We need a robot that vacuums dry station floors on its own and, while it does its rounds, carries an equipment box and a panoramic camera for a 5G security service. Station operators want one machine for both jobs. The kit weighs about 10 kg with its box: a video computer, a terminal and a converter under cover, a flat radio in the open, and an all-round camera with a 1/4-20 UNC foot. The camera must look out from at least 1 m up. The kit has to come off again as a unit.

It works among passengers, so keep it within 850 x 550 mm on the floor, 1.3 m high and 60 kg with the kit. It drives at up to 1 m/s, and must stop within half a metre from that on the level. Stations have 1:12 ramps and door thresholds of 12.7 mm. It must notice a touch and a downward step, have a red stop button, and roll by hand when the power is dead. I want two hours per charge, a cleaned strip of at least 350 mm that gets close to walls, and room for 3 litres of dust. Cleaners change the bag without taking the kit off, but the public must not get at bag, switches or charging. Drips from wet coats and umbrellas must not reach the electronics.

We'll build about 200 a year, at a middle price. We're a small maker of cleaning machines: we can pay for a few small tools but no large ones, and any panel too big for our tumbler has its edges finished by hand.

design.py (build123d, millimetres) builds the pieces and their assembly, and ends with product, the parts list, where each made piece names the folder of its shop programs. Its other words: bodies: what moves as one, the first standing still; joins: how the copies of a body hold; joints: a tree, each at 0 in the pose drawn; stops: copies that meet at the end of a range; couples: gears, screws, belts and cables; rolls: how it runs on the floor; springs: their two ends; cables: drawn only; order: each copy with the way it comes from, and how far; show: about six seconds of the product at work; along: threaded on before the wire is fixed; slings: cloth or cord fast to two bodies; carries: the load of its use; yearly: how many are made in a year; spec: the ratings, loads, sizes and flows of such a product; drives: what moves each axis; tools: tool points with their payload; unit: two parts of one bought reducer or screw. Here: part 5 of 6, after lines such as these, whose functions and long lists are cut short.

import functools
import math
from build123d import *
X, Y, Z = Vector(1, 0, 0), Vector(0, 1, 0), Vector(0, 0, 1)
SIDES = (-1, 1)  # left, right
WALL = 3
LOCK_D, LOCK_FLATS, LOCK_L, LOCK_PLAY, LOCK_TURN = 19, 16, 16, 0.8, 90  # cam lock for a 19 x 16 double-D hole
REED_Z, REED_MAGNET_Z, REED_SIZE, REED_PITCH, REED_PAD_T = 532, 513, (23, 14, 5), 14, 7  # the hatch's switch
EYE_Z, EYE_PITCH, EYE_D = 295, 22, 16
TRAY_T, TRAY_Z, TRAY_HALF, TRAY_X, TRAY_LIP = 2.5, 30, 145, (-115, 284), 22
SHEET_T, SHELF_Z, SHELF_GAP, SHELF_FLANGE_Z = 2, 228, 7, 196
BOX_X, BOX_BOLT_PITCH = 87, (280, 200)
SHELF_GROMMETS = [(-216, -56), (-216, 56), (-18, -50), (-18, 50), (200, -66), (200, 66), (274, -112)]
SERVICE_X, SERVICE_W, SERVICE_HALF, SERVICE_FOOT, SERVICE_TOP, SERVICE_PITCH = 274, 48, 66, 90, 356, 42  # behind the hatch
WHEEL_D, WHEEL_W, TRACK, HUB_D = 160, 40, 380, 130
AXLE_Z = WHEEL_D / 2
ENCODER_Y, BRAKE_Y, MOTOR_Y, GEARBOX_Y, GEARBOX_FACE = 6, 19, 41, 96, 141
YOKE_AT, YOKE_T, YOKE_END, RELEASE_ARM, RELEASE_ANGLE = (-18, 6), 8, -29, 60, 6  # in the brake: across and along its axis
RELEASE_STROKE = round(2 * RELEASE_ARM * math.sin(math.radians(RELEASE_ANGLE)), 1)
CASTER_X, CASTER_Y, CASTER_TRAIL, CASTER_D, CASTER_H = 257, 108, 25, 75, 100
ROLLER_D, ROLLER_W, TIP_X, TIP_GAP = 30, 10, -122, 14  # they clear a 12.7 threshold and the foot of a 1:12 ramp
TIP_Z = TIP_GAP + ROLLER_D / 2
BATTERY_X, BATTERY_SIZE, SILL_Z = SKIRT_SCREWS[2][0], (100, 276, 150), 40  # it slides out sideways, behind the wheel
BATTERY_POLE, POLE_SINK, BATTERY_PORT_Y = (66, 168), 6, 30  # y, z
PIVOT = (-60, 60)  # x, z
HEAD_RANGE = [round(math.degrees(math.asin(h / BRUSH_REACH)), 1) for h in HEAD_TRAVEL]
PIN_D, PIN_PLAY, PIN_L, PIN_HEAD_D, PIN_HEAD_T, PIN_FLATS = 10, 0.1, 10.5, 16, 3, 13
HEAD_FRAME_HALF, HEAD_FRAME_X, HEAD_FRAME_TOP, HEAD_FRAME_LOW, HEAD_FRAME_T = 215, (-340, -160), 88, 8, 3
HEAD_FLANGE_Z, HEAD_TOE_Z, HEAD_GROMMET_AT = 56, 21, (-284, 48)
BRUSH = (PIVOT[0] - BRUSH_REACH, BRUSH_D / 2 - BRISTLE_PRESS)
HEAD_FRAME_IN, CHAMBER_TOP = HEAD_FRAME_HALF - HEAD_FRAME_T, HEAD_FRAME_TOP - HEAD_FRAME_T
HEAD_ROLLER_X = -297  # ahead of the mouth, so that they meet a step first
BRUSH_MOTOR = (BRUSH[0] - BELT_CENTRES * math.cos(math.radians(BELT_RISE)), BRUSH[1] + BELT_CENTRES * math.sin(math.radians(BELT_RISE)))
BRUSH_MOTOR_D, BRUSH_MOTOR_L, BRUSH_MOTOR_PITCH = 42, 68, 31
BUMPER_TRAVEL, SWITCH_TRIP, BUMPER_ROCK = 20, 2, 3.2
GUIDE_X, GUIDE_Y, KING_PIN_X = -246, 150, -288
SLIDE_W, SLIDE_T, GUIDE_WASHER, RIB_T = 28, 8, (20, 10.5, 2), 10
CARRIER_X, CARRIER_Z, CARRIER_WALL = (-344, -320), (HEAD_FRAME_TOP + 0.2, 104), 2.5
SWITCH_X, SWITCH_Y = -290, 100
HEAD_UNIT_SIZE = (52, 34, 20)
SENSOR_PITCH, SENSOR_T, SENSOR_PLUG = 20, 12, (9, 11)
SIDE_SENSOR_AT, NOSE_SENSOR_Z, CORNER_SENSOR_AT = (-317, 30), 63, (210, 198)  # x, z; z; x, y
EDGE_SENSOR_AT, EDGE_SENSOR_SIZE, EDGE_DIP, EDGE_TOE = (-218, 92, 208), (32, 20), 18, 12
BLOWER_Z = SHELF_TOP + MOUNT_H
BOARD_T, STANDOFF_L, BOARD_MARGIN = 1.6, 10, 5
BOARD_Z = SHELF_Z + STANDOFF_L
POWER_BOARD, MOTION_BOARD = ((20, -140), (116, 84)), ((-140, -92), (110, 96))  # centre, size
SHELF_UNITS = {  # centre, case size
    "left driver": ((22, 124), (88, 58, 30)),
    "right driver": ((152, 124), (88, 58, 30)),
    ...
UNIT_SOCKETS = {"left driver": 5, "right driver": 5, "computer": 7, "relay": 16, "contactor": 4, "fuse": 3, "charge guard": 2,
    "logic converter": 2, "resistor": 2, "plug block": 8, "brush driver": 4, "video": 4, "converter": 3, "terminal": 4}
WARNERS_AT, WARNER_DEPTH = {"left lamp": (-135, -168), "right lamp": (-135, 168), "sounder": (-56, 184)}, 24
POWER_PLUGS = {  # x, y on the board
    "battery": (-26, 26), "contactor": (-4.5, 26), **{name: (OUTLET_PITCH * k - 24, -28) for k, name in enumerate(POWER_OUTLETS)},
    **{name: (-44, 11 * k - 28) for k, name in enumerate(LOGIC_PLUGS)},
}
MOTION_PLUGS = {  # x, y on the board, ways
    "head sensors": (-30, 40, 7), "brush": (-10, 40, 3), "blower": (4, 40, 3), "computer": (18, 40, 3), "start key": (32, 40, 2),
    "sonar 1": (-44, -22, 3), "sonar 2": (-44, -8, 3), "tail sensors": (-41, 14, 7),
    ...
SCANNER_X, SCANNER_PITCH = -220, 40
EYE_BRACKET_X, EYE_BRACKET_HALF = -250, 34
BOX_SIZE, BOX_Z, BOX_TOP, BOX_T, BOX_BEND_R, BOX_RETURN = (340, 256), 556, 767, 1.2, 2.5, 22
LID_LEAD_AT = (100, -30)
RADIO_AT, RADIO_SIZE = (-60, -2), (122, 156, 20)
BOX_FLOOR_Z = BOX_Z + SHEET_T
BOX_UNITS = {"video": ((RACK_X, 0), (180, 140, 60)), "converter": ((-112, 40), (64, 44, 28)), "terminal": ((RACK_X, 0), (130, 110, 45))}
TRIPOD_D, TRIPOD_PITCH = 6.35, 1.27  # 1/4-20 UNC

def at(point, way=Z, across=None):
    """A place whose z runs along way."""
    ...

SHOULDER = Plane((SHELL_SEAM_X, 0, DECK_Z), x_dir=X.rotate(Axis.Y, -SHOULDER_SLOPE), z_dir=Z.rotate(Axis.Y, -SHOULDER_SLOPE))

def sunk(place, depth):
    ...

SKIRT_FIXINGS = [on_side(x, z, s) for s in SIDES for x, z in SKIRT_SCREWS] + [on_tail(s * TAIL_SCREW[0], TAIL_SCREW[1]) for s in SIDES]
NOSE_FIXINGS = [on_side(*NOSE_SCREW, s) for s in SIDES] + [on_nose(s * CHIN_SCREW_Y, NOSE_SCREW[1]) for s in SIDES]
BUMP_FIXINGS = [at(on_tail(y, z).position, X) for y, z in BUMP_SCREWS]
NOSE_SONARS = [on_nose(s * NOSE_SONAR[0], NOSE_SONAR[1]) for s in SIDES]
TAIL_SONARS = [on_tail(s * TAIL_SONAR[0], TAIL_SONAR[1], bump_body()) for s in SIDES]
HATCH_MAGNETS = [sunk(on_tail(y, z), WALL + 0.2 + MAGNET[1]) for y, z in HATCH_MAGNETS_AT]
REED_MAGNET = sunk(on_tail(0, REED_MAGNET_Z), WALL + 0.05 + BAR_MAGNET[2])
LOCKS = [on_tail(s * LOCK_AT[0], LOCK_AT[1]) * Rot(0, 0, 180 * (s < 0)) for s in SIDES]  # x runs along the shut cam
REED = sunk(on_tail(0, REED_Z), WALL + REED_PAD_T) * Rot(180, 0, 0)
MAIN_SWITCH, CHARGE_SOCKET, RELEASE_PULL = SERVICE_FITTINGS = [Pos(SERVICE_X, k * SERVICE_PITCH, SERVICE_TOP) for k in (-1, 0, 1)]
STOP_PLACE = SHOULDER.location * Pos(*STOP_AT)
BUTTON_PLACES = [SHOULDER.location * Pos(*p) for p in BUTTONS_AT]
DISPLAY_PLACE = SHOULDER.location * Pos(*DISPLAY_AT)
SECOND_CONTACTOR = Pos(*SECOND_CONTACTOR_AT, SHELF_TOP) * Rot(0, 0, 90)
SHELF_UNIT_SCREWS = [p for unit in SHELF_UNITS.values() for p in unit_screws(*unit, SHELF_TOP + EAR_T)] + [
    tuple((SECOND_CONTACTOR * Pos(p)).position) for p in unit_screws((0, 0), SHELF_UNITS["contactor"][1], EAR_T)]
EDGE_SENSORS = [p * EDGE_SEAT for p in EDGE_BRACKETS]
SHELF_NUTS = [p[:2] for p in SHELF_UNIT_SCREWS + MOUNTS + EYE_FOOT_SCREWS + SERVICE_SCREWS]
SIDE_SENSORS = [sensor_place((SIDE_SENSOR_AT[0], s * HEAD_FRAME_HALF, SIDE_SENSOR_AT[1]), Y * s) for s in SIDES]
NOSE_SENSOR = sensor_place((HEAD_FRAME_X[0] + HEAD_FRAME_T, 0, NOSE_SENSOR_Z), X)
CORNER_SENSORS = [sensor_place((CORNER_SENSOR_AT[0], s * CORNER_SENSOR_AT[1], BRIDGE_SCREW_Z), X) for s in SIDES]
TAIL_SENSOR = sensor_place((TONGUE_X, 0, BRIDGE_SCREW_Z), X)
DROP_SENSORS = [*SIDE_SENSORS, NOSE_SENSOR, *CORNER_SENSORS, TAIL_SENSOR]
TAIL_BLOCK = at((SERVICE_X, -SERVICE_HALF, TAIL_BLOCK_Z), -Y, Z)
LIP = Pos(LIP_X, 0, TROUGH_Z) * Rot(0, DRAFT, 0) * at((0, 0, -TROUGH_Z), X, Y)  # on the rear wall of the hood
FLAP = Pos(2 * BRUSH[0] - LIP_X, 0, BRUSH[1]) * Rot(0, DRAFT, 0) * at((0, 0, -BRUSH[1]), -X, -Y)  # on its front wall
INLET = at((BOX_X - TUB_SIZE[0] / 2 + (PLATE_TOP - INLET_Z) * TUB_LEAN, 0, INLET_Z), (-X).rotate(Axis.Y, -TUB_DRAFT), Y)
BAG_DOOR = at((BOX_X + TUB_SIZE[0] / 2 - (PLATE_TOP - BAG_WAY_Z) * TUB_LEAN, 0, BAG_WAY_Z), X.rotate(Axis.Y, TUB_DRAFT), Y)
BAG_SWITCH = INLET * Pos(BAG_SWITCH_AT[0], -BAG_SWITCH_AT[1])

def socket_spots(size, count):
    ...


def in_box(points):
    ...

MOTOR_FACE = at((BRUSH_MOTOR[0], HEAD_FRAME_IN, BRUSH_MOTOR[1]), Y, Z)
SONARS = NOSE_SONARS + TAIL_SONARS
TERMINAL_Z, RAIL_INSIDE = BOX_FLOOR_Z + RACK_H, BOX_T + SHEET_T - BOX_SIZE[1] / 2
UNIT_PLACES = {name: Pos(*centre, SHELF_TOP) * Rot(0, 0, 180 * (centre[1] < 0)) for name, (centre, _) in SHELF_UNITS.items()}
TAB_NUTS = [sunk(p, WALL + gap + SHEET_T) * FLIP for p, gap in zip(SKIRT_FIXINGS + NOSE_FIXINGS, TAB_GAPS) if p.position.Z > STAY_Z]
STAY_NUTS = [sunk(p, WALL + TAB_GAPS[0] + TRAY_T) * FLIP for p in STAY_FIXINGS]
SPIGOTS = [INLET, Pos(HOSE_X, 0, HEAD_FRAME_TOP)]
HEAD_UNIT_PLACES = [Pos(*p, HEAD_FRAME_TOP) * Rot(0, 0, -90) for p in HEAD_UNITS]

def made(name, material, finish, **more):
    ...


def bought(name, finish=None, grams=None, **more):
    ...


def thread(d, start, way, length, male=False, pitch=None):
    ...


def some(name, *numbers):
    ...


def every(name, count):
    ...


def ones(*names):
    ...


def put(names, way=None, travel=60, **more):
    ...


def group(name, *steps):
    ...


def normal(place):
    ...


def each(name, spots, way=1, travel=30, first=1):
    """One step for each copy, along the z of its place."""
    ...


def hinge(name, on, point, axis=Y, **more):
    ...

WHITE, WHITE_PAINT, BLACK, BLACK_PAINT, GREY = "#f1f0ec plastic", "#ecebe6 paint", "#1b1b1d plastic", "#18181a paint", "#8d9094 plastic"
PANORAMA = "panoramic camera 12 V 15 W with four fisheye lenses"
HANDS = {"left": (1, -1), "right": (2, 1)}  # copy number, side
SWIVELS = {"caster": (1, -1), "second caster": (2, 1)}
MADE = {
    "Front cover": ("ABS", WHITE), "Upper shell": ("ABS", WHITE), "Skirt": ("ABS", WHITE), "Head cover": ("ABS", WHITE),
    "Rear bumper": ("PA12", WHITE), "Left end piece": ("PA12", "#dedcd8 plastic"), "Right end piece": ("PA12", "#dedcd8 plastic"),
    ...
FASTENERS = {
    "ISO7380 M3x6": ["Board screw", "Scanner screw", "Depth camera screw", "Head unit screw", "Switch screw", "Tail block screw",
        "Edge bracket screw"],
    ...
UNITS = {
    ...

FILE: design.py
    "Video unit": bought("video stitching computer 12 V 45 W", BLACK_PAINT, 1400),
    "Converter": bought("DC-DC converter 18 to 36 V in, 12 V 100 W out", "aluminium", 180),
    "Terminal": bought("5G terminal 12 V 15 W", GREY, 600), "Radio": bought("5G radio head with antennas 12 V", "#e6e8e4 plastic", 380),
    "Radio plug": bought("angled plug of the radio's lead", BLACK, 6),
    "Panoramic camera": bought(PANORAMA, BLACK, 950, threads=[thread(TRIPOD_D, (0, 0, 0), Z, 9, pitch=TRIPOD_PITCH)]),
    "Lens": bought(PANORAMA, "#101216 plastic", 40),
    "Tripod screw": bought("button head screw 1/4-20 UNC x 3/8", "stainless steel", 4,
        threads=[thread(TRIPOD_D, (0, 0, 0), -Z, 9.5, True, TRIPOD_PITCH)]),
}

PIECES = {name: made(name, *look) for name, look in MADE.items()}
PIECES |= {name: made("Pin", "stainless steel 303", "stainless steel") for name in ("Arm pin", "Tip pin", "Head pin", "Guide pin")}
PIECES |= {name: made("Roller", "acetal (POM)", BLACK) for name in ("Tip roller", "Head roller")}
PIECES |= {name: bought(size) for size, names in FASTENERS.items() for name in names} | UNITS
for bright in ("Rail screw", "Lid screw", "Stand screw", "Skirt screw", "Front cover screw"):
    PIECES[bright]["finish"] = "stainless steel"

BODIES = {"frame": ones("Base tray")}

for hand, (n, s) in HANDS.items():
    BODIES[f"{hand} wheel"] = [f"{name}-{n}"
        for name in ("Axle", "Bearing sleeve", "Seal ring", "Gearbox output", "Wheel hub", "Tyre", "Hub washer", "Lock washer",
        "Hub screw")] + some("Key", n, n + 2) + some("Axle bearing inner", n, n + 2)
    BODIES[f"{hand} rotor"] = some("Wheel rotor", n)
    BODIES[f"{hand} tip roller"] = some("Tip roller", n)
    BODIES[f"{hand} head roller"] = some("Head roller", n)
    BODIES[f"{hand} release"] = some("Release yoke", n) + some("Release lever", n)
    BODIES[f"{hand} lock"] = some("Lock plug", n) + some("Lock cam", n) + some("Cam screw", n)
for swivel, (n, s) in SWIVELS.items():
    BODIES |= {swivel: some("Caster fork", n), f"{swivel} wheels": some("Caster wheels", n)}
BODIES |= {
    "hatch": ones("Hatch", "Switch magnet") + every("Hatch magnet", 4) + every("Lock barrel", 2) + every("Lock nut", 2),
    "release knob": ones("Release knob"), "impeller": ones("Impeller"),
    "head": ones("Head frame", "Brush chamber", "Trough gasket", "Left arm", "Right arm", "Lip", "Lip clamp", "Brush cartridge",
        "Brush motor", "Belt", "Belt guard", "End cap", "End cap bolt", "Head plug block", "Brush driver", "Left end piece",
        "Right end piece", "Flap", "Skid", "Head grommet", "Left runner", "Right runner")
    + some("Spring seat", 3, 4) + some("Hose spigot", 2) + some("Spigot seal", 2) + some("Hose cuff", 2) + some("Hose clip",
        2) + some("Spigot screw", 5, 6, 7, 8) + [copy for name, count in {
        "Pivot bush": 2, "Arm screw": 4, "Frame nut": 5, "Chamber screw": 6, "Spring post": 2, "Post nut": 2, "Guard screw": 2,
        "Cover rest": 2, "Rest screw": 2, "Guide screw": 3, "Head pin": 2, "Head pin screw": 2, "Lip screw": 5, "Cartridge screw": 2,
        "Brush bearing outer": 3, "Flap screw": 5, "Guide washer": 3, "Switch screw": 4, "Runner screw": 4,
        "Brush motor screw": 2, "Felt ring": 2, "Drop sensor": 3, "Bumper switch": 2, "Sensor screw": 6, "Head unit screw": 4,
        "End piece screw": 4, "End piece insert": 4, "Guide pin": 3, "Bumper spring": 2}.items() for copy in every(name, count)],
    "brush": ones("Brush roller", "Brush stub", "Stub clip", "Brush pulley", "Brush pulley screw") + every("Brush bearing inner", 3),
    "brush rotor": ones("Brush rotor", "Motor pulley", "Motor pulley screw"),
    "bumper": ones("Bumper carrier", "Head cover") + every("Buttress", 2) + every("Head block", 2) + every("Cover magnet", 4),
}

JOINTS = [joint for hand, (n, s) in HANDS.items() for joint in (
    hinge(f"{hand} wheel", "frame", (0, s * TRACK / 2, AXLE_Z), -Y),
    hinge(f"{hand} rotor", "frame", (0, s * MOTOR_Y, AXLE_Z), -Y),
    hinge(f"{hand} tip roller", "frame", (TIP_X, s * (TRAY_HALF + TRAY_T + PIN_L / 2), TIP_Z), -Y),
    hinge(f"{hand} release", "frame", (YOKE_AT[0], s * (BRAKE_Y + YOKE_AT[1]), AXLE_Z), Z * s, range=[0, RELEASE_ANGLE]),
    hinge(f"{hand} lock", "hatch", LOCKS[n - 1].position, normal(LOCKS[n - 1]), range=[0, LOCK_TURN],
        holds_by=[f"Lock barrel-{n}", f"Lock plug-{n}"]),
)] + [joint for swivel, (n, s) in SWIVELS.items() for joint in (
    hinge(swivel, "frame", (CASTER_X, s * CASTER_Y, CASTER_H - 10), Z),
    hinge(f"{swivel} wheels", swivel, (CASTER_X + CASTER_TRAIL, s * CASTER_Y, CASTER_D / 2), -Y),
)] + [
    {"name": "release knob", "type": "slide", "on": "frame", "moves": "release knob", "at": list(RELEASE_PULL.position), "axis": [0, 0, 1],
        "range": [0, RELEASE_STROKE], "holds_by": ["Release barrel-1", "Release knob-1"]},
    {"name": "hatch", "type": "slide", "on": "frame", "moves": "hatch", "at": list(REED_MAGNET.position), "axis": [1, 0, 0], "range": [0, 50],
        "after": {f"{hand} lock": LOCK_TURN for hand in HANDS}, "comes_out": True, "holds_by": some("Hatch magnet", 1, 5)},
    hinge("impeller", "frame", (BOX_X, 0, BLOWER_Z + 30), Z),
    hinge("head", "frame", (PIVOT[0], 0, PIVOT[1]), range=HEAD_RANGE, holds_by="load"),  # springs and floor carry it; below 0 only where the floor dips
    hinge("brush", "head", (BRUSH[0], 0, BRUSH[1]), -Y),
    hinge("brush rotor", "head", MOTOR_FACE.position, -Y),
    *[hinge(f"{hand} head roller", "head", (HEAD_ROLLER_X, s * (HEAD_FRAME_IN - PIN_L / 2), ROLLER_D / 2), -Y)
        for hand, (n, s) in HANDS.items()],
    {"name": "bumper", "type": "slide", "on": "head", "moves": "bumper", "at": [KING_PIN_X, 0, CARRIER_Z[0] + SLIDE_T / 2], "axis": [1, 0, 0],
        "range": [0, BUMPER_TRAVEL]},
]


def joined(how, piece, *others):
    return [[other, piece, how] for other in others]


def rail_nuts(n):
    return some("Rail nut", *range(4 * n - 3, 4 * n + 1))


JOINS = [
    *joined("press", "Base tray-1", *every("Clinch nut", 8), *every("Tray nut", 6), *every("Cheek nut", 4), *every("Door nut", 4)),
    *joined("press", "Shelf-1", *every("Standoff", 8), *every("Shelf nut", len(SHELF_NUTS)), *every("Cover nut", len(TAB_NUTS))),
    *joined("press", "Head frame-1", *every("Frame nut", 5), *every("Post nut", 2)),
    *joined("press", "Deck plate-1", *every("Deck nut", 4)),
    *joined("press", "Box floor-1", *every("Floor nut", 8)), *joined("press", "Box rack-1", *every("Rack nut", 2)),
    *joined("weld", "Base tray-1", "Battery tray-1"),
    *joined("glue", "Brush cartridge-1", *some("Brush bearing outer", 1, 2)),  # retaining compound
    *joined("snap", "Brush stub-1", "Stub clip-1"), *joined("glue", "Hatch-1", "Switch magnet-1"),
    *joined("glue", "Bumper carrier-1", *some("Cover magnet", 1, 2), *every("Buttress", 2)),
    *joined("glue", "Hose cuff-1", "Hose-1"),
    # The inserts are melted in.
    *joined("press", "Left end piece-1", *some("End piece insert", 1, 2)),
    *joined("press", "Right end piece-1", *some("End piece insert", 3, 4)),
    *joined("press", "Left arm-1", "Pivot bush-1"), *joined("press", "Right arm-1", "Pivot bush-2"),
    *joined("press", "Hose spigot-1", "Dust bag-1"), *joined("press", "Filter seat-1", "Filter-1"),
    *joined("glue", "Front cover-1", "Shoulder panel-1", "Display-1", "Gutter-1", *every("Nose block", 2)),
    *joined("glue", "Upper shell-1", "Hatch frame-1", "Lead pad-1"), *joined("glue", "Bag door-1", "Door gasket-1"),
    *[join for n in (1, 2, 3, 4) for join in (
        *joined("glue", "Hatch-1", f"Hatch magnet-{n}"), *joined("glue", "Hatch frame-1", f"Hatch magnet-{n + 4}"))],
    *joined("glue", "Skirt-1", "Seam strip-1", *every("Side label", 2)), *joined("glue", "Head cover-1", *every("Head block", 2)),
    *joined("glue", "End cap-1", "Felt ring-1", "Brush bearing outer-3"), *joined("glue", "Head frame-1", "Felt ring-2", "Trough gasket-1"),
    *joined("glue", "Blower-1", "Blower gasket-1"), *joined("glue", "Shelf-1", "Silencer-1"),
    *joined("glue", "Filter seat-1", "Seat gasket-1"),
    *joined("glue", "Box lid-1", "Radio-1"),  # by foam tape
    *joined("press", "Radio-1", "Radio plug-1"),
    *joined("snap", "Shelf-1", *every("Grommet", 7)), *joined("snap", "Box floor-1", "Grommet-8"),
    *joined("snap", "Head frame-1", "Head grommet-1"), *joined("snap", "Box lid-1", "Grommet-9"), *joined("snap", "Deck plate-1", "Deck grommet-1"),
    *joined("weld", "Box floor-1", *every("Box side", 2), *every("Box end", 2)),  # spot welds
    *[join for n in (1, 2) for join in (
        *joined("weld", f"Box side-{n}", *every("Box end", 2)),
        *joined("press", f"Lid rail-{n}", *rail_nuts(n), *some("Lid nut", 2 * n - 1, 2 * n)),
        *joined("press", f"Battery door-{n}", f"Stay nut-{n}"), *joined("glue", f"Battery door-{n}", f"Battery pad-{n}"),
        *joined("glue", f"Head block-{n}", f"Cover magnet-{n + 2}"), *joined("magnet", f"Cover magnet-{n}", f"Cover magnet-{n + 2}"),
        *joined("press", f"Hose spigot-{n}", f"Hose cuff-{n}"), *joined("clamp", f"Hose cuff-{n}", f"Hose clip-{n}"),
        *joined("snap", f"Box side-{n}", f"Blank plug-{n}"),
        *joined("press", f"Bearing housing-{n}", f"Lip seal-{n}", f"Axle bearing outer-{n + 2}"),
        *joined("glue", f"Bearing housing-{n}", f"Axle bearing outer-{n}"),  # retaining compound
        *joined("snap", f"Bearing housing-{n}", f"Circlip-{n}"),
        *joined("overmould", f"Wheel hub-{n}", f"Tyre-{n}"),
    )],
]


def drive_steps(hand):
    n, s = HANDS[hand]
    out, rings = Y * s, lambda k: some("Axle bearing outer", k) + some("Axle bearing inner", k)
    return [
        group(f"{hand} drive",
              put(f"Bearing housing-{n}"), put(rings(n + 2), out, 25), put(f"Circlip-{n}", out, 15),
              group(f"{hand} axle", put(f"Axle-{n}"), put(rings(n), out, 70), put(f"Bearing sleeve-{n}", out, 60)),
              put(f"@{hand} axle", -out, 80), put(f"Seal ring-{n}", out, 35), put(f"Lip seal-{n}", out, 30), put(some("Key", n, n + 2), Z, 50),
              put([f"{part}-{n}" for part in ("Gearbox case", "Gearbox output", "Wheel stator", "Wheel rotor", "Wheel brake",
                  "Release yoke", "Wheel encoder")], -out, 30),
              put(some("Gearbox screw", *range(4 * n - 3, 4 * n + 1)), out, 65)),
        put(f"@{hand} drive", out, 170), put(some("Drive screw", *range(4 * n - 3, 4 * n + 1)), out, 65),
        put(f"Release lever-{n}", -X, 12),
        group(f"{hand} anti-tip", put(f"Cheek-{n}"), put(f"Tip roller-{n}", out, 20), put(f"Tip pin-{n}", out, 20),
            put(f"Tip pin screw-{n}", -out, 20)),
        put(f"@{hand} anti-tip", out, 40), put(some("Cheek screw", n, n + 2), out, 30),
    ]


def wheel_steps(hand):
    n, s = HANDS[hand]
    out = Y * s
    return [
        put(f"Rubber buffer-{n}", -out, 20), put(some("Arm pin", n, n + 2), -out, 20), put(some("Arm pin screw", n, n + 2), out, 30),
        group(f"{hand} tyre", put(f"Wheel hub-{n}"), put(f"Tyre-{n}", in_place="poured")),  # pressed and cured onto the hub
        put(f"@{hand} tyre", out, 70), put(f"Hub washer-{n}", out, 30), put(f"Lock washer-{n}", out, 30), put(f"Hub screw-{n}", out, 30),
    ]


def door_steps(hand):
    n, s = HANDS[hand]
    return [
        group(f"{hand} door", put(f"Battery door-{n}"), put(f"Stay nut-{n}", normal(STAY_NUTS[n - 1]), 15),
            put(f"Battery pad-{n}", -Y * s, 40)),
        put(f"@{hand} door", Y * s, 90), put(some("Door screw", n, n + 2), Y * s, 90),
    ]


def sensor_steps(*numbers):
    return [put(names, normal(DROP_SENSORS[n - 1]), 20) for n in numbers
        for names in (f"Drop sensor-{n}", some("Sensor screw", 2 * n - 1, 2 * n))]


def spigot_step(n):
    return group(f"spigot {n}", put(f"Hose spigot-{n}"), put(f"Spigot seal-{n}", -normal(SPIGOTS[n - 1]), 30))


def cuff_steps(n):
    way = normal(SPIGOTS[n - 1])
    return [group(f"cuff {n}", put(f"Hose cuff-{n}"), put(f"Hose clip-{n}", -way, 25)), put(f"@cuff {n}", way, 30)]


def brush_rings(k):
    return some("Brush bearing outer", k) + some("Brush bearing inner", k)


HEAD_STEPS = group(
    "head", put("Head frame-1"), put(every("Frame nut", 4), -X, 20), put("Frame nut-5", Y, 20), put(every("Post nut", 2), X, 20),
    put("Head grommet-1", Z, 20), *sensor_steps(1, 2, 3),
    put(ones("Brush motor", "Brush rotor"), path=[[0, -20, 0], [0, 0, -90]]), put(every("Brush motor screw", 2), Y, 30),
    spigot_step(2), put("@spigot 2", Z, 40), put(some("Spigot screw", 5, 6, 7, 8), -Z, 90), put("Trough gasket-1", -Z, 90),
    put(every("Cover rest", 2), Z, 30), put(every("Rest screw", 2), -Z, 90),
    put(every("Bumper switch", 2), Z, 50), put(every("Switch screw", 4), Z, 60),
    put(every("Spring post", 2), -X, 30), put(every("Bumper spring", 2), -X, 70),
    group("carrier", put("Bumper carrier-1"), put(every("Buttress", 2), -Z, 30), put(some("Cover magnet", 1, 2), Z, 30)),
    put("@carrier", -X, 110),
    put(every("Guide washer", 3), Z, 30), put(every("Guide pin", 3), Z, 30), put(every("Guide screw", 3), -Z, 90),
    group("chamber", put("Brush chamber-1"), put("Lip-1", normal(LIP), 80), put("Lip clamp-1", normal(LIP), 80),
        put(every("Lip screw", 5), normal(LIP), 80), put("Flap-1", normal(FLAP), 20), put("Skid-1", normal(FLAP), 20),
        put(every("Flap screw", 5), normal(FLAP), 45)),
    put("@chamber", -Z, 100), put(every("Chamber screw", 6), Z, 30),
    *[step for n, s in HANDS.values() for step in (
        group(f"roller {n}", put(f"Head pin-{n}"), put(f"Head roller-{n}", Y * s, 20)), put(f"@roller {n}", -Z, 40),
        put(f"Head pin screw-{n}", Y * s, 30))],
    *[step for hand, (n, s) in HANDS.items() for step in (
        put(f"{hand.title()} runner-1", -Z, 25), put(some("Runner screw", n, n + 2), Y * s, 30))],
    group("cartridge", put("Brush cartridge-1"), put(brush_rings(1), Y, 25), put(brush_rings(2), Y, 20), put("Brush stub-1", -Y, 40),
        put("Stub clip-1", Y, 20)),
    put("@cartridge", Y, 40), put(every("Cartridge screw", 2), Y, 20), put("Felt ring-2", path=[[0, -35, 0], [0, 0, -60]]),
    put("Brush pulley-1", Y, 20), put("Brush pulley screw-1", X, 90), put("Motor pulley-1", Y, 20), put("Motor pulley screw-1", Z, 40),
    put("Belt-1", in_place="wound"),  # slipped over the pulleys with the motor slid back
    put("Belt guard-1", Y, 30), put(every("Guard screw", 2), Y, 30),
    put("Brush roller-1", -Y, 440),
    group("end cap", put("End cap-1"), put(brush_rings(3), Y, 20), put("Felt ring-1", Y, 20)), put("@end cap", -Y, 30),
    put("End cap bolt-1", -Y, 30),
    put(ones("Head plug block", "Brush driver"), Z, 40), put(every("Head unit screw", 4), Z, 40),
    *[step for hand, (n, s) in HANDS.items() for step in (
        group(f"{hand} end piece", put(f"{hand.title()} end piece-1"), put(some("End piece insert", 2 * n - 1, 2 * n), -Z, 20)),
        put(f"@{hand} end piece", Z, 60))],
    put(every("End piece screw", 4), -Z, 100),
    *[step for hand, (n, s) in HANDS.items() for step in (
        group(f"{hand} arm", put(f"{hand.title()} arm-1"), put(f"Pivot bush-{n}", Y * s, 20)), put(f"@{hand} arm", X, 40),
        put(some("Arm screw", 2 * n - 1, 2 * n), X, 140))],
)
SHELF_STEPS = group(
    "shelf", put("Shelf-1"), put(every("Standoff", 8) + every("Shelf nut", len(SHELF_NUTS)), -Z, 50),
    *each("Cover nut", TAB_NUTS, travel=15),
    put(every("Grommet", 7), Z, 20),
    put("Laser scanner-1", -Z, 50), put(every("Scanner screw", 4), Z, 20),
    *[step for n, place in enumerate(EDGE_SENSORS, 1) for step in (
        group(f"edge sensor {n}", put(f"Edge bracket-{n}"), put(f"Edge sensor-{n}", normal(place), 30),
            put(some("Edge sensor screw", 2 * n - 1, 2 * n), normal(place), 30)),
        put(f"@edge sensor {n}", -Z, 50))],
    put(every("Edge bracket screw", 4), Z, 20),
    put(every("Turn lamp", 2) + ones("Sounder"), -Z, 70), put(some("Panel nut", 5, 6, 7), Z, 40),
    put("Camera bracket-1", Z, 20), put(every("Bracket screw", 2), Z, 90), put("Depth camera-1", -X, 30),
    put(every("Depth camera screw", 2), X, 20),
    put(every("Rubber mount", 3), Z, 30), put(ones("Blower", "Impeller"), Z, 40), put(every("Blower screw", 3), Z, 100),
    put("Blower gasket-1", Z, 20), put("Silencer-1", Z, 120),
    put(ones("Power board", "Motion board"), Z, 120), put(every("Board screw", 8), Z, 120),
    put(every("Wheel driver", 2) + every("Contactor", 2)
        + ones("Computer", "Safety relay", "Precharge resistor", "Main fuse", "Charge guard", "Logic converter"), Z, 120),
    put(every("Unit screw", len(SHELF_UNIT_SCREWS)), Z, 120),
    group("service panel", put("Service panel-1"), put(ones("Main switch", "Charge socket", "Release barrel", "Release knob"), Z, 40),
        put(some("Panel nut", 2, 3, 4), -Z, 130)),
    put("@service panel", Z, 60), put(every("Service panel screw", 4), Z, 130),
    put("Tail plug block-1", -Y, 30), put(every("Tail block screw", 2), -Y, 30),
    put(every("Post", 4), Z, 120), put(every("Post foot screw", 4), -Z, 50),
)
COVER_STEPS = [
    group("skirt", put("Skirt-1"), *[put(f"Side label-{n}", Y * s, 20) for n, s in HANDS.values()],
          put("Seam strip-1", -X, 400),
          group("rear bumper", put("Rear bumper-1"), *each("Ultrasonic sensor", TAIL_SONARS, first=3),
              *each("Sensor nut", TAIL_SONARS, -1, first=3)),
          put("@rear bumper", X, 60), *each("Rear bumper screw", BUMP_FIXINGS, -1)),
    put("@skirt", X, 420), *each("Skirt screw", SKIRT_FIXINGS),
    group("front cover", put("Front cover-1"), put(every("Nose block", 2), -Z, 360), put("Shoulder panel-1", SHOULDER.z_dir, 20),
        put("Display-1", -Z, 360), put("Gutter-1", X, 70),
          put(ones("Stop switch", "Stop mushroom"), SHOULDER.z_dir), put(every("Key switch", 2), SHOULDER.z_dir, 40),
          put(["Panel nut-1"] + every("Key switch nut", 2), -SHOULDER.z_dir, 60), *each("Ultrasonic sensor", NOSE_SONARS),
          *each("Sensor nut", NOSE_SONARS, -1)),
    put("@front cover", -X, 340), *each("Front cover screw", NOSE_FIXINGS),
    group("hatch frame", put("Hatch frame-1"), *each("Hatch magnet", HATCH_MAGNETS, first=5), put("Hatch switch-1", normal(REED), 40),
        put(every("Hatch switch screw", 2), normal(REED), 40)),
    group("hatch", put("Hatch-1"), *each("Hatch magnet", HATCH_MAGNETS, -1), *each("Switch magnet", [REED_MAGNET], -1),
        *[put([f"Lock barrel-{n}", f"Lock plug-{n}"], normal(place), 30) for n, place in enumerate(LOCKS, 1)], *each("Lock nut", LOCKS, -1)),
    group("upper shell", put("Upper shell-1"), put("@hatch frame", -X, 400), put("@hatch", X, 50), *each("Lock cam", LOCKS, -1),
        *each("Cam screw", LOCKS, -1)),
    put("@upper shell", Z, 190), put(every("Box pad", 4) + ones("Lead pad"), Z, 20),
    group("head cover", put("Head cover-1"), put(every("Head block", 2), -Z, 120), put(some("Cover magnet", 3, 4), -Z, 110)),
    put("@head cover", path=[[0, 0, 16], [-170, 0, 0]]),
]
KIT_STEPS = [
    group("box", put("Box floor-1"), put(every("Floor nut", 8), -Z, 20), put("Box end-1", -X, 20), put("Box end-2", X, 20),
        *[put(f"Box side-{n}", Y * s, 40) for n, s in HANDS.values()],
          *[put(f"Blank plug-{n}", Y * s, 20) for n, s in HANDS.values()], put("Grommet-8", Z, 330)),
    put("@box", Z, 30), put(every("Box bolt", 4), Z, 330),
    put(ones("Video unit", "Converter"), Z, 330), put(every("Box unit screw", 4), Z, 330),
    group("rack", put("Box rack-1"), put(every("Rack nut", 2), -Z, 120), put("Terminal-1", Z, 20), put(every("Terminal screw", 2), Z, 70)),
    put("@rack", Z, 330), put(every("Rack screw", 4), Z, 330),
    *[step for n, s in HANDS.values() for step in (
        group(f"rail {n}", put(f"Lid rail-{n}"), put(rail_nuts(n), -Y * s, 30), put(some("Lid nut", 2 * n - 1, 2 * n), -Z, 60)),
        put(f"@rail {n}", Z, 70))],
    *[put(some("Rail screw", *range(4 * n - 3, 4 * n + 1)), Y * s, 20) for n, s in HANDS.values()],
    group("stand", put("Stand plate-1"), put(ones("Panoramic camera") + every("Lens", 4), Z, 20), put("Tripod screw-1", -Z, 20)),
    group("lid", put("Box lid-1"), put("Grommet-9", -Z, 20), put("Radio-1", Z, 20), put("Radio plug-1", -Y, 20),
        put(every("Stand leg", 4), Z, 30), put(every("Stand frame", 2), Z, 30), put(every("Leg screw", 4), -Z, 80),
          put("@stand", Z, 20), put(every("Stand screw", 4), Z, 130)),
    put("@lid", Z, 30), put(every("Lid screw", 4), Z, 30),
]
# Filter and drawer go in from the rear, as through the hatch at every change; the bag is laid into the drawer outside the robot.
BAG_STEPS = [
    put("Filter-1", path=[[0, 0, 48], [340, 0, 0]]),
    group("bag door", put("Bag door-1"), put("Door gasket-1", -normal(BAG_DOOR), 20)),
    group("drawer", put("Bag drawer-1"), put("Collar holder-1", Z, 100), put(every("Holder screw", 4), -X, 20),
        put("@bag door", normal(BAG_DOOR), 30), put("Drawer handle-1", normal(BAG_DOOR), 30),
        put(every("Handle screw", 2), -normal(BAG_DOOR), 30), put("Dust bag-1", Z, 130)),
    put("@drawer", X, 350), put(every("Thumb nut", 2), normal(BAG_DOOR), 120),
]
ORDER = [
    put("Base tray-1"), put("Battery tray-1", Y, 300), put(every("Tray nut", 6), -Z, 20),
    *[put(some("Clinch nut", *range(4 * n - 3, 4 * n + 1)) + some("Cheek nut", n, n + 2) + some("Door nut", n, n + 2), -Y * s, 20)
        for n, s in HANDS.values()],
    *drive_steps("left"), *drive_steps("right"),
    group("casters", put("Caster bridge-1"), *[put([f"Caster {part}-{n}" for part in ("stem", "fork", "wheels")], -Z, 100) for n in (1, 2)],
        put(every("Caster nut", 2), Z, 20), put("Ballast bar-1", Z, 40), put(every("Ballast screw", 2), -Z, 40)),
    put("@casters", Z, 240),
    *[put(names, Y * s, 30) for n, s in HANDS.values() for names in (f"Sensor bracket-{n}", some("Bridge screw", n, n + 2))],
    *sensor_steps(4, 5, 6),
    put(some("Spring seat", 1, 2), Z, 210), put(every("Balance spring", 2), Z, 210), put(some("Spring seat", 3, 4), Z, 160),
    HEAD_STEPS, put("@head", Z, 240), *wheel_steps("left"), *wheel_steps("right"),
    SHELF_STEPS, put("@shelf", Z, 90), put(every("Shelf screw", 6), Z, 300),
    group("deck", put("Deck plate-1"), put(every("Deck nut", 4), -Z, 20), put("Deck grommet-1", Z, 20), put(every("Deck spacer", 4), Z, 20),
        put(every("Spacer screw", 4), -Z, 20)),
    put("@deck", Z, 30), put(every("Deck screw", 4), Z, 50),
    group("filter seat", put("Filter seat-1"), put("Seat gasket-1", -Z, 20)),
    group("dust chamber", put("Dust chamber-1"), put("@filter seat", Z, 200), put(every("Filter seat screw", 4), -Z, 20),
        put(every("Drawer rail", 2), Z, 200), put(every("Drawer rail screw", 4), -Z, 20)),
    put("@dust chamber", Z, 230), put(every("Door stud", 2), -normal(BAG_DOOR), 30), put(every("Stud nut", 2), normal(BAG_DOOR), 30),
    spigot_step(1), put("@spigot 1", normal(INLET), 60), put(every("Spigot screw", 4), -normal(INLET), 20),
    put("Bag switch-1", normal(INLET), 30), put("Bag switch nut-1", -normal(INLET), 12),
    # The hose comes with its cuffs on, and is bent into place
    *cuff_steps(1), *cuff_steps(2), put("Hose-1", in_place="threaded"),
    put("Dust gasket-1", Z, 40), put("Dust lid-1", Z, 40), put(every("Thumb screw", 4), Z, 40),
    put("Battery-1", -Y, 380), *door_steps("left"), *door_steps("right"),
    *BAG_STEPS, *COVER_STEPS, *KIT_STEPS,
]

# Rails
#   Battery, 20 to 29.2 V, 40 A fuse, 6 mm2: pack > main fuse > main switch > power board. Its BMS tells the computer charge, current and heat.
#   Charge, 15 A: socket > charge guard (15 A fuse and ideal diode, so that the socket is dead) > main fuse, and the pack's minus.
#   Motor rail, at the pack's voltage, 30 A: power board > first contactor > second contactor > power board. The first closes onto the
#     10 ohm resistor across the second (3 A), which follows 0.3 s later, when the capacitors are full. Each outlet has its own fuse and
#     a 15 A XT30 plug: wheel drivers 10 A and 1 mm2 each, brush 7.5 A and 0.75 mm2, blower 15 A and 1.5 mm2.
#   Logic, 24 V regulated, 4 A: 5 A fuse > logic converter > computer, motion board, safety relay and scanner, and through these the
#     brakes, the contactors' coils, edge sensors, lamps and sounder (2.9 A in all). The motion board makes 5 V, 1 A and 3.3 V.
#   Kit, at the pack's voltage, 7.5 A fuse, 0.75 mm2: the converter in the box makes 12 V, 8 A for video unit, terminal, radio and camera.
#   On the motion board, plugs that fit each other's sockets have the same pin-out: the supply is JST VH, the brakes Micro-Fit,
#     relay, lamps, sounder and front sonars JST PH, and the other signals JST XH.
# Loads and inputs, each by the cable of its name
#   Wheel motors (9.6 A peak), Hall sensors and encoders: their wheel drivers, 10 A.
#   Wheel brakes (0.3 A): the motion board's MOSFETs, fed through a contact of the safety relay. Without power, the release knob opens them.
#   Brush motor (5 A peak) and its Hall sensors: brush driver, 6 A. Blower (10 A, and 5 A while the wheel motors peak): its own driver.
#   Stop button (two NC contacts), release knob's contact, reset key, scanner's fields, edge sensors, both contactors' coils and
#     mirror contacts, each wheel driver's torque-off lines and encoder output: safety relay.
#   Drop sensors and bumper switches: plug blocks > safety relay (one output) and motion board (the other). Hatch switch: tail plug block > relay.
#   Rear sonars: tail plug block > motion board. Front sonars, start key, charge interlock, bag switch: motion board.
#   Turn lamps and sounder (0.1 A): the motion board's MOSFETs. They warn for 2 s before any start, and in turns and in reverse.
#   Scanner, depth camera and display: computer.
# Stops
#   Emergency (stop button, open hatch, pulled release, overspeed): torque off, brakes on and both contactors open, until the reset
#     key is turned. The relay resets only while both mirror contacts are closed, so a welded contactor is found at the next stop.
#   Protective (bumper, scanner's near field, drop sensor): torque off and brakes on; the contactors stay closed.
#   Backing away: at a standstill the motion board's ESCAPE line has the relay mute the tripped input, and give back torque and brakes
#     for 0.3 m at a creep away from it: backward, or forward from a rear drop sensor. A wheel that turns the wrong way stops it again.
# Speeds, for 54 kg and 6 kg more for the rotors; sensor, relay and brake take 45 ms together
#   The spring brakes give 88 N at the floor, and the drivers' braking current is held to the same force, on any slope; the casters lift
#     at 116 N. That is 1.45 m/s2 on the level and 0.72 down a 1:12 ramp, whose 44 N the brakes hold twice over.
#   Top speed, 1 m/s, stops in 0.39 m (0.79 down the ramp). The near field then reaches 1 m, and the far field slows the robot from 2 m.
#   On slopes over 2 degrees, which gyro and map give, it runs at 0.5 m/s at most and stops in 0.22 m.
#   The relay allows more than a creep only while both edge sensors find the floor, 0.55 m ahead of the head's rollers: 550 to 950 along
#     the beam, which passes a ramp's crest and no step down of 100. The depth camera sees the floor over the whole width from 0.45 m
#     ahead of the bumper, and slows the robot to a creep for what lies under the scanner's plane.
#   The creep, 0.15 m/s (0.1 on slopes), stops in 15 mm (17.5 down the ramp): within the bumper's 18, and before the head's rollers reach
#     an edge that a drop sensor has found. It reverses only at a creep.

def cable(d, *points, finish="black rubber", bend=4):
    """A lead along straight runs with round corners. A point is (x, y, z), or (x, y, z, body) off the frame."""
    spots, bodies = [Vector(p[:3]) for p in points], [p[3] if len(p) > 3 else "frame" for p in points]
    runs = [b - a for a, b in zip(spots, spots[1:])]
    ways = [run.normalized() for run in runs]
    through = [(bodies[0], spots[0], ways[0])]
    for k in range(1, len(runs)):
        room = min(runs[k - 1].length * (0.95 if k == 1 else 0.48), runs[k].length * (0.95 if k == len(runs) - 1 else 0.48))
        back = min(bend * d * math.tan(math.radians(ways[k - 1].get_angle(ways[k])) / 2), room)
        corner = [(bodies[k], spots[k] - ways[k - 1] * back, ways[k - 1]), (bodies[k], spots[k] + ways[k] * back, ways[k])]
        through += corner if back > 0.01 else corner[:1]
    through.append((bodies[-1], spots[-1], ways[-1]))
    return {"d": d, "finish": finish,
        "through": [[body, [round(v, 2) for v in spot], [round(v, 3) for v in way]] for body, spot, way in through]}


def port(place, size, count, k):
    return tuple((place * Pos(*socket_spots(size, count)[k], size[2] + 7)).position)


def shelf_port(name, k):
    return port(UNIT_PLACES[name], SHELF_UNITS[name][1], UNIT_SOCKETS[name], k)


def contactor_port(n, k):
    place = (UNIT_PLACES["contactor"], SECOND_CONTACTOR)[n - 1]
    return port(place, SHELF_UNITS["contactor"][1], UNIT_SOCKETS["contactor"], k)


def box_port(name, k):
    centre, size = BOX_UNITS[name]
    return port(Pos(*in_box([centre])[0], TERMINAL_Z if name == "terminal" else BOX_FLOOR_Z), size, UNIT_SOCKETS[name], k)


def head_port(name, k):
    return port(HEAD_UNIT_PLACES[name == "brush driver"], HEAD_UNIT_SIZE, UNIT_SOCKETS[name], k)


def tail_port(k, lead):
    """Out of the tail plug block, and so far on."""
    x, y, z = port(TAIL_BLOCK, HEAD_UNIT_SIZE, UNIT_SOCKETS["plug block"], k)
    return [(x, y, z), (x, y - lead, z)]


def sensor_port(place, lead):
    """Down into the socket of a drop sensor."""
    return [tuple((place * Pos(SENSOR_PLUG[0], SENSOR_PLUG[1] + k, SENSOR_T / 2)).position) for k in (lead, 0)]


def power(name, shift=0):
    x, y = POWER_PLUGS[name]
    return (POWER_BOARD[0][0] + x + shift, POWER_BOARD[0][1] + y, BOARD_Z + BOARD_T)


def motion(name):
    x, y, _ = MOTION_PLUGS[name]
    return (MOTION_BOARD[0][0] + x, MOTION_BOARD[0][1] + y, BOARD_Z + BOARD_T)


def rise(start, z, *via):
    """Up from a socket to a lane at z, and along it."""
    return [start, (*start[:2], z), *[(*p, z) for p in via]]


def over(start, z, end, *via):
    return [*rise(start, z, *via), (*end[:2], z), end]


def behind(place, depth, lead, shift=0):
    """Into the socket at the back of a panel fitting."""
    return [tuple((place * Pos(shift, 0, -depth - 4 - k)).position) for k in (lead, 0)]


def on_head(*points):
    return [(*p, "head") for p in points]


def drive_leads(hand):
    n, s = HANDS[hand]
    gx, gy = SHELF_GROMMETS[n + 1]
    driver, lane = f"{hand} driver", 296 + 8 * n
    round_blower = [(60, 98), (10, 92)] * (n == 2)

    def down(dx, dy, y, top):
        return [(gx + dx, gy + s * dy, 190), (0, s * y, 150), (0, s * y, AXLE_Z + top)]

    return {
        f"{hand} motor": cable(6, *rise(shelf_port(driver, 0), lane, *round_blower[1:], (gx, gy + s * 3.5)),
            *down(0, 3.5, MOTOR_Y + 7.5, 27)),
        f"{hand} encoder": cable(4, *rise(shelf_port(driver, 1), lane - 6, *round_blower[1:], (gx + 3, gy - s * 3)),
            *down(3, -3, ENCODER_Y + 6, 26), finish=SIGNAL),
        f"{hand} brake": cable(3, *rise(motion(f"{hand} brake"), lane - 14, (gx - 3, gy - s * 3)), (gx - 3, gy - s * 3, 200),
            (46, s * (BRAKE_Y + 6), 150), (46, s * (BRAKE_Y + 6), AXLE_Z), (29, s * (BRAKE_Y + 6), AXLE_Z)),
        f"{hand} command": cable(3, *over(motion(driver), lane + 12, shelf_port(driver, 2), (-50, -40), (-10, 90)), finish=SIGNAL),
        f"{hand} supply": cable(6, *over(power(driver), lane + 14, shelf_port(driver, 3), (-8, -90), (-8, 90)), finish=POWER),
        f"{hand} torque off": cable(4, *over(shelf_port("relay", 13 - n), lane + 6, shelf_port(driver, 4), (166 + 7 * n, -70),
            (166 + 7 * n, 80)), finish=SIGNAL),
    }


def head_lead(k, y, *way):
    """From the plug block, out of the end piece and across the frame to y, above the bumper's carrier."""
    x = HEAD_LANE_X - HEAD_LANE_PITCH * k
    start = rise(head_port("plug block", k), 125, (-200 - 1.5 * k, -76 + 2.5 * k))
    return cable(2, *on_head(*start, (x, -74 + 2.5 * k, HEAD_LANE), (x, y, HEAD_LANE), *way), finish=SIGNAL)


def switch_lead(k, s):
    y, z = s * SWITCH_Y, HEAD_FRAME_TOP + 2.5
    return head_lead(k, y, (HEAD_LANE_X - HEAD_LANE_PITCH * k, y, z), (SWITCH_X + 10, y, z))


def brush_lead(d, k, shift, finish):
    """From the brush driver, down through the head frame to the back of the motor."""
    (x, y), (mx, mz) = HEAD_GROMMET_AT, BRUSH_MOTOR
    return cable(d, *on_head(*rise(head_port("brush driver", k), 127, (-204 + shift, 74)), (-250, 74 + shift, 116), (x + shift, y - 1, 116),
        (x + shift, y - 1, mz + 12), (mx + shift, 100, mz + 12), (mx + shift, HEAD_FRAME_IN - BRUSH_MOTOR_L - 7, mz + 12)), finish=finish)


def tail_lead(k, shift, *way):
    """From the tail plug block, down through the shelf."""
    (x, y), start = SHELF_GROMMETS[6], tail_port(k, 16 + 3 * k)
    return cable(2, *start, (x + shift, y, 256), (x + shift, y, 195), *way, finish=SIGNAL)


def sonar_lead(k, place, *via):
    """Down inside the skirt, past the shelf's edge; unplugged at the hatch, it comes away with the skirt."""
    knee, end = behind(place, 16, 9)
    return cable(2.5, *tail_port(k, 22 + k), *via, (308, math.copysign(138, end[1]), 250), (308, math.copysign(138, end[1]), 190),
        (*knee[:2], 110), knee, end, finish=SIGNAL)


def head_loom(d, start, lane, via, s, shift, end, finish):
    """Down through the shelf, with a slack bow to the floating head."""
    x, y = SHELF_GROMMETS[s > 0]
    x += shift
    return cable(d, *rise(start, lane, *via, (x, y)), (x, y, 205), (x + 16, y + s * 22, 182),
        *on_head((x + 10 + shift, s * 62, 156), (x + 10 + shift, s * 62, 128), (*end[:2], 128), end), finish=finish)


def scanner_lead(start, lane, shift, *via):
    x, y = (c + by for c, by in zip(SHELF_GROMMETS[0], shift))
    return cable(3, *rise(start, lane, *via, (x, y)), (x, y, SHELF_Z - 27), (SCANNER_X, -31, SHELF_Z - 27), finish=SIGNAL)


def edge_lead(hand, lane, *via):
    """Down through the shelf, and round into the back of an edge sensor."""
    n, s = HANDS[hand]
    (x, y), back = SHELF_GROMMETS[n - 1], EDGE_SENSOR_SIZE[0] / 2 + 5
    end = [tuple((EDGE_SENSORS[n - 1] * Pos(back + k, 0, SENSOR_T / 2)).position) for k in (16, 0)]
    return cable(3, *rise(shelf_port("relay", 13 + n), lane, *via, (x + 1.5, y - 4 * s)), (x + 1.5, y - 4 * s, 206), (x + 36, y - 4 * s, 206),
        *end)


def warner_lead(name, lane, *via):
    end = behind(at((*WARNERS_AT[name], SHELF_Z), -Z), WARNER_DEPTH, 0)[0]
    return cable(2.5, *over(motion(name), lane, end, *via), finish=SIGNAL)


def up_to_shoulder(d, start, lane, via, end):
    return cable(d, *rise(start, lane, *via), (*end[0][:2], 440), *end, finish=SIGNAL)


POWER, SIGNAL = "#b3261e rubber", "#77797d rubber"
BATTERY_POLES = [(BATTERY_X + BATTERY_SIZE[0] / 2 - POLE_SINK, s * BATTERY_POLE[0], BATTERY_POLE[1]) for s in SIDES]
MINUS_WAYS = [(SHELF_GROMMETS[4][0] - 1.5, SHELF_GROMMETS[4][1] + s * 2.8, BATTERY_POLE[1]) for s in SIDES]
BATTERY_PORT = (BATTERY_POLES[0][0], BATTERY_PORT_Y, BATTERY_POLE[1])
HEAD_LANE_X, HEAD_LANE_PITCH, HEAD_LANE = -258, 6, CARRIER_Z[1] + 6
LEVER_X, LEVER_FACE = YOKE_AT[0] - RELEASE_ARM, BRAKE_Y + YOKE_AT[1] + 1.5
BOWDEN = [(SERVICE_X, SERVICE_PITCH, 283), (186, SERVICE_PITCH, 207), (10, 80, 207), (LEVER_X, 80, 180), (LEVER_X, 80, AXLE_Z)]
BLOWER_PORT = (BOX_X - 39, 0, BLOWER_Z + 18)

LID_LEAD = (BOX_X + LID_LEAD_AT[0], LID_LEAD_AT[1])
RADIO_PORT = (BOX_X + RADIO_AT[0] - RADIO_SIZE[0] / 2 + 37, RADIO_AT[1] - RADIO_SIZE[1] / 2 - 6, BOX_TOP + 6)
CABLES = {
    "battery plus": cable(5, *over(shelf_port("fuse", 0), 290, (*SHELF_GROMMETS[5], BATTERY_POLES[1][2])), BATTERY_POLES[1], finish=POWER),
    "battery minus": cable(5, *over(power("battery", 3.6), 306, MINUS_WAYS[0], (90, -96)), (BATTERY_POLES[0][0], *MINUS_WAYS[0][1:])),
    "battery data": cable(3, *rise(shelf_port("computer", 6), 333, (0, 92), (150, 96), (200, 61)), (200, 61, 205), (204, *BATTERY_PORT[1:]),
        BATTERY_PORT, finish=SIGNAL),
    "fuse to switch": cable(5, *rise(shelf_port("fuse", 1), 292), *behind(MAIN_SWITCH, 30, 30, 2), finish=POWER),
    "switch to board": cable(5, *rise(power("battery", -3.6), 299, (90, -94), (196, -76)), *behind(MAIN_SWITCH, 30, 23, -2), finish=POWER),
    "charger plus": cable(5, shelf_port("charge guard", 1), *behind(CHARGE_SOCKET, 24, 20, 3), finish=POWER),
    "guard to fuse": cable(5, *over(shelf_port("charge guard", 0), 274, shelf_port("fuse", 2)), finish=POWER),
    "charger minus": cable(5, (BATTERY_POLES[0][0], *MINUS_WAYS[1][1:]), *rise(MINUS_WAYS[1], 304), *behind(CHARGE_SOCKET, 24, 24, -3)),
    "charge interlock": cable(2.5, *rise(motion("charge interlock"), 330, (-70, -100), (150, -98)), (230, -6, 314),
        *behind(CHARGE_SOCKET, 24, 14), finish=SIGNAL),
    "contactor out": cable(5, *over(power("contactor", -3.6), 314, contactor_port(1, 2), (100, -100), (200, -90)), finish=POWER),
    "contactor link": cable(5, *over(contactor_port(1, 3), 298, contactor_port(2, 1)), finish=POWER),
    "contactor back": cable(5, *over(power("contactor", 3.6), 327, contactor_port(2, 0), (100, -106), (205, -96)), finish=POWER),
    "precharge in": cable(3, *over(contactor_port(2, 1), 292, shelf_port("resistor", 0), (228, -34)), finish=POWER),
    "precharge out": cable(3, *over(contactor_port(2, 0), 292, shelf_port("resistor", 1)), finish=POWER),
    "first coil": cable(3, *over(shelf_port("relay", 0), 308, contactor_port(1, 0), (225, -56))),
    "first mirror contact": cable(2.5, *over(shelf_port("relay", 8), 320, contactor_port(1, 1), (236, -56), (246, -23)), finish=SIGNAL),
    "second coil": cable(3, *over(shelf_port("relay", 9), 322, contactor_port(2, 2), (186, -100), (192, -20))),
    "second mirror contact": cable(2.5, *over(shelf_port("relay", 10), 322, contactor_port(2, 3), (186, -60), (186, -10)), finish=SIGNAL),
    "left edge sensor": edge_lead("left", 316, (100, -152), (-30, -152), (-80, -152), (-200, -110)),
    "right edge sensor": edge_lead("right", 328, (100, -148), (-80, -148), (-204, -40)),
    "left lamp": warner_lead("left lamp", 274), "right lamp": warner_lead("right lamp", 306, (-204, -36), (-204, 140)),
    "sounder": warner_lead("sounder", 284, (-76, -20), (-76, 160)),
    "bag switch": cable(2.5, *rise(motion("bag switch"), 340, (-75, 60)), *[tuple(sunk(BAG_SWITCH, -k).position) for k in (58, 23)],
        finish=SIGNAL),
    "hatch switch": cable(2, *tail_port(7, 32), (265, -125, 530), *[tuple((REED * Pos(-REED_SIZE[0] / 2 - k, 0, REED_SIZE[2] / 2)).position)
        for k in (70, 6)], finish=SIGNAL),
    "tail stop": cable(3, *tail_port(5, 18), *rise(shelf_port("relay", 13), 310, (150, -124), (205, -112))[::-1], finish=SIGNAL),
    "logic feed": cable(4.5, *over(power("logic feed"), 284, shelf_port("logic converter", 0), (60, -186)), finish=POWER),
    "logic return": cable(4.5, *over(shelf_port("logic converter", 1), 292, power("logic return"), (60, -180)), finish=POWER),
    # The conduit pushes the right brake's lever, and its wire runs on to pull the left one.
    "release conduit": cable(5, behind(RELEASE_PULL, 30, 0)[0], *BOWDEN, (LEVER_X, LEVER_FACE, AXLE_Z, "right release"), bend=8),
    "release wire": cable(1.5, (*sunk(RELEASE_PULL, 25).position, "release knob"), *BOWDEN, (LEVER_X, LEVER_FACE, AXLE_Z, "right release"),
        (LEVER_X, -LEVER_FACE, AXLE_Z, "left release"), finish="steel", bend=8 * 5 / 1.5),
    "release contact": cable(2.5, *rise(shelf_port("relay", 7), 308, (200, -80), (222, 20)), *behind(RELEASE_PULL, 30, 14, -3), finish=SIGNAL),
    "relay supply": cable(3, *over(power("relay"), 312, shelf_port("relay", 1), (90, -150)), finish=POWER),
    "relay contacts": cable(3, *over(motion("relay"), 320, shelf_port("relay", 2), (-70, -108)), finish=SIGNAL),
    "stop button": up_to_shoulder(4, shelf_port("relay", 4), 326, [(0, -110), (-90, -100)], behind(STOP_PLACE, 41.5, 20)),
    "reset key": up_to_shoulder(3, shelf_port("relay", 3), 332, [(0, -112), (-85, -90)], behind(BUTTON_PLACES[0], 17.5, 20)),
    "start key": up_to_shoulder(3, motion("start key"), 310, [(-100, 40)], behind(BUTTON_PLACES[1], 17.5, 20)),
    "display": up_to_shoulder(3, shelf_port("computer", 3), 330, [(-125, -40)],
        [tuple((DISPLAY_PLACE * Pos(-16, -31, -WALL - 15 - k)).position) for k in (30, 0)]),
    "computer supply": cable(4, *over(power("computer"), 308, shelf_port("computer", 5), (-32, -100), (-80, 0)), finish=POWER),
    "computer link": cable(3, *over(motion("computer"), 302, shelf_port("computer", 4)), finish=SIGNAL),
    "motion supply": cable(3, *over(power("motion"), 276, motion("supply"), (-70, -168)), finish=POWER),
    "scanner supply": scanner_lead(power("scanner"), 286, (-3, -3), (-70, -160)),
    "scanner stop": scanner_lead(shelf_port("relay", 5), 318, (-5, 0), (60, -112), (-75, -110)),
    "scanner data": scanner_lead(shelf_port("computer", 1), 318, (-3, 3), (-212, 24)),
    "depth camera": cable(3, *rise(shelf_port("computer", 0), 312, (-225, -66)), (EYE_BRACKET_X - 7, -66, EYE_Z),
        (EYE_BRACKET_X - 7, -44, EYE_Z), finish=SIGNAL),
    "blower supply": cable(7, *rise(power("blower"), 310, (-22, -95), (-22, -2)), (-22, -2, BLOWER_PORT[2]),
        (BLOWER_PORT[0], -2, BLOWER_PORT[2]), finish=POWER),
    "blower command": cable(2.5, *rise(motion("blower"), BLOWER_PORT[2], (-45, 3.5)), (BLOWER_PORT[0], 3.5, BLOWER_PORT[2]), finish=SIGNAL),
    "head sensors": head_loom(3, motion("head sensors"), 280, [], -1, 3, head_port("plug block", 5), SIGNAL),
    "head stop": head_loom(3, shelf_port("relay", 6), 305, [(60, -116), (-30, -106), (-75, -106)], -1, 0, head_port("plug block", 6), SIGNAL),
    "brush supply": head_loom(4.5, power("brush"), 324, [(-20, -95), (-110, 48)], 1, 2.5, head_port("brush driver", 0), POWER),
    "brush command": head_loom(3, motion("brush"), 294, [(-212, -30)], 1, -2.5, head_port("brush driver", 1), SIGNAL),
    "brush motor": brush_lead(4.5, 2, 2.5, "black rubber"), "brush Hall sensors": brush_lead(3, 3, -2.5, SIGNAL),
    "left bumper switch": switch_lead(0, -1), "right bumper switch": switch_lead(1, 1),
    "left drop sensor": head_lead(2, -175, *sensor_port(SIDE_SENSORS[0], HEAD_LANE - SIDE_SENSOR_AT[1] - SENSOR_PLUG[1])),
    "right drop sensor": head_lead(3, 175, *sensor_port(SIDE_SENSORS[1], HEAD_LANE - SIDE_SENSOR_AT[1] - SENSOR_PLUG[1])),
    "front drop sensor": head_lead(4, HEAD_GROMMET_AT[1] - 5, (-282, HEAD_GROMMET_AT[1] - 5, 72), (-305, 25, 79), *sensor_port(NOSE_SENSOR, 7)),
    "left rear drop sensor": tail_lead(0, -3, (294, -134, 175), (290, -156, 168), *sensor_port(CORNER_SENSORS[0], 26)),
    "right rear drop sensor": tail_lead(1, 0, (294, -80, 175), (294, 134, 175), (290, 156, 168), *sensor_port(CORNER_SENSORS[1], 26)),
    "rear drop sensor": tail_lead(2, 3, (300, -60, 165), *sensor_port(TAIL_SENSOR, 26)),
    "left rear sonar": sonar_lead(3, TAIL_SONARS[0]), "right rear sonar": sonar_lead(4, TAIL_SONARS[1], (305, -96, 296), (305, 96, 290)),
    "tail sensors": cable(3, *tail_port(6, 14), *rise(motion("tail sensors"), 333, (0, -92), (235, -102))[::-1], finish=SIGNAL),
    "left front sonar": cable(2.5, *rise(motion("sonar 1"), 290, (-205, -90)), *behind(SONARS[0], 16, 22), finish=SIGNAL),
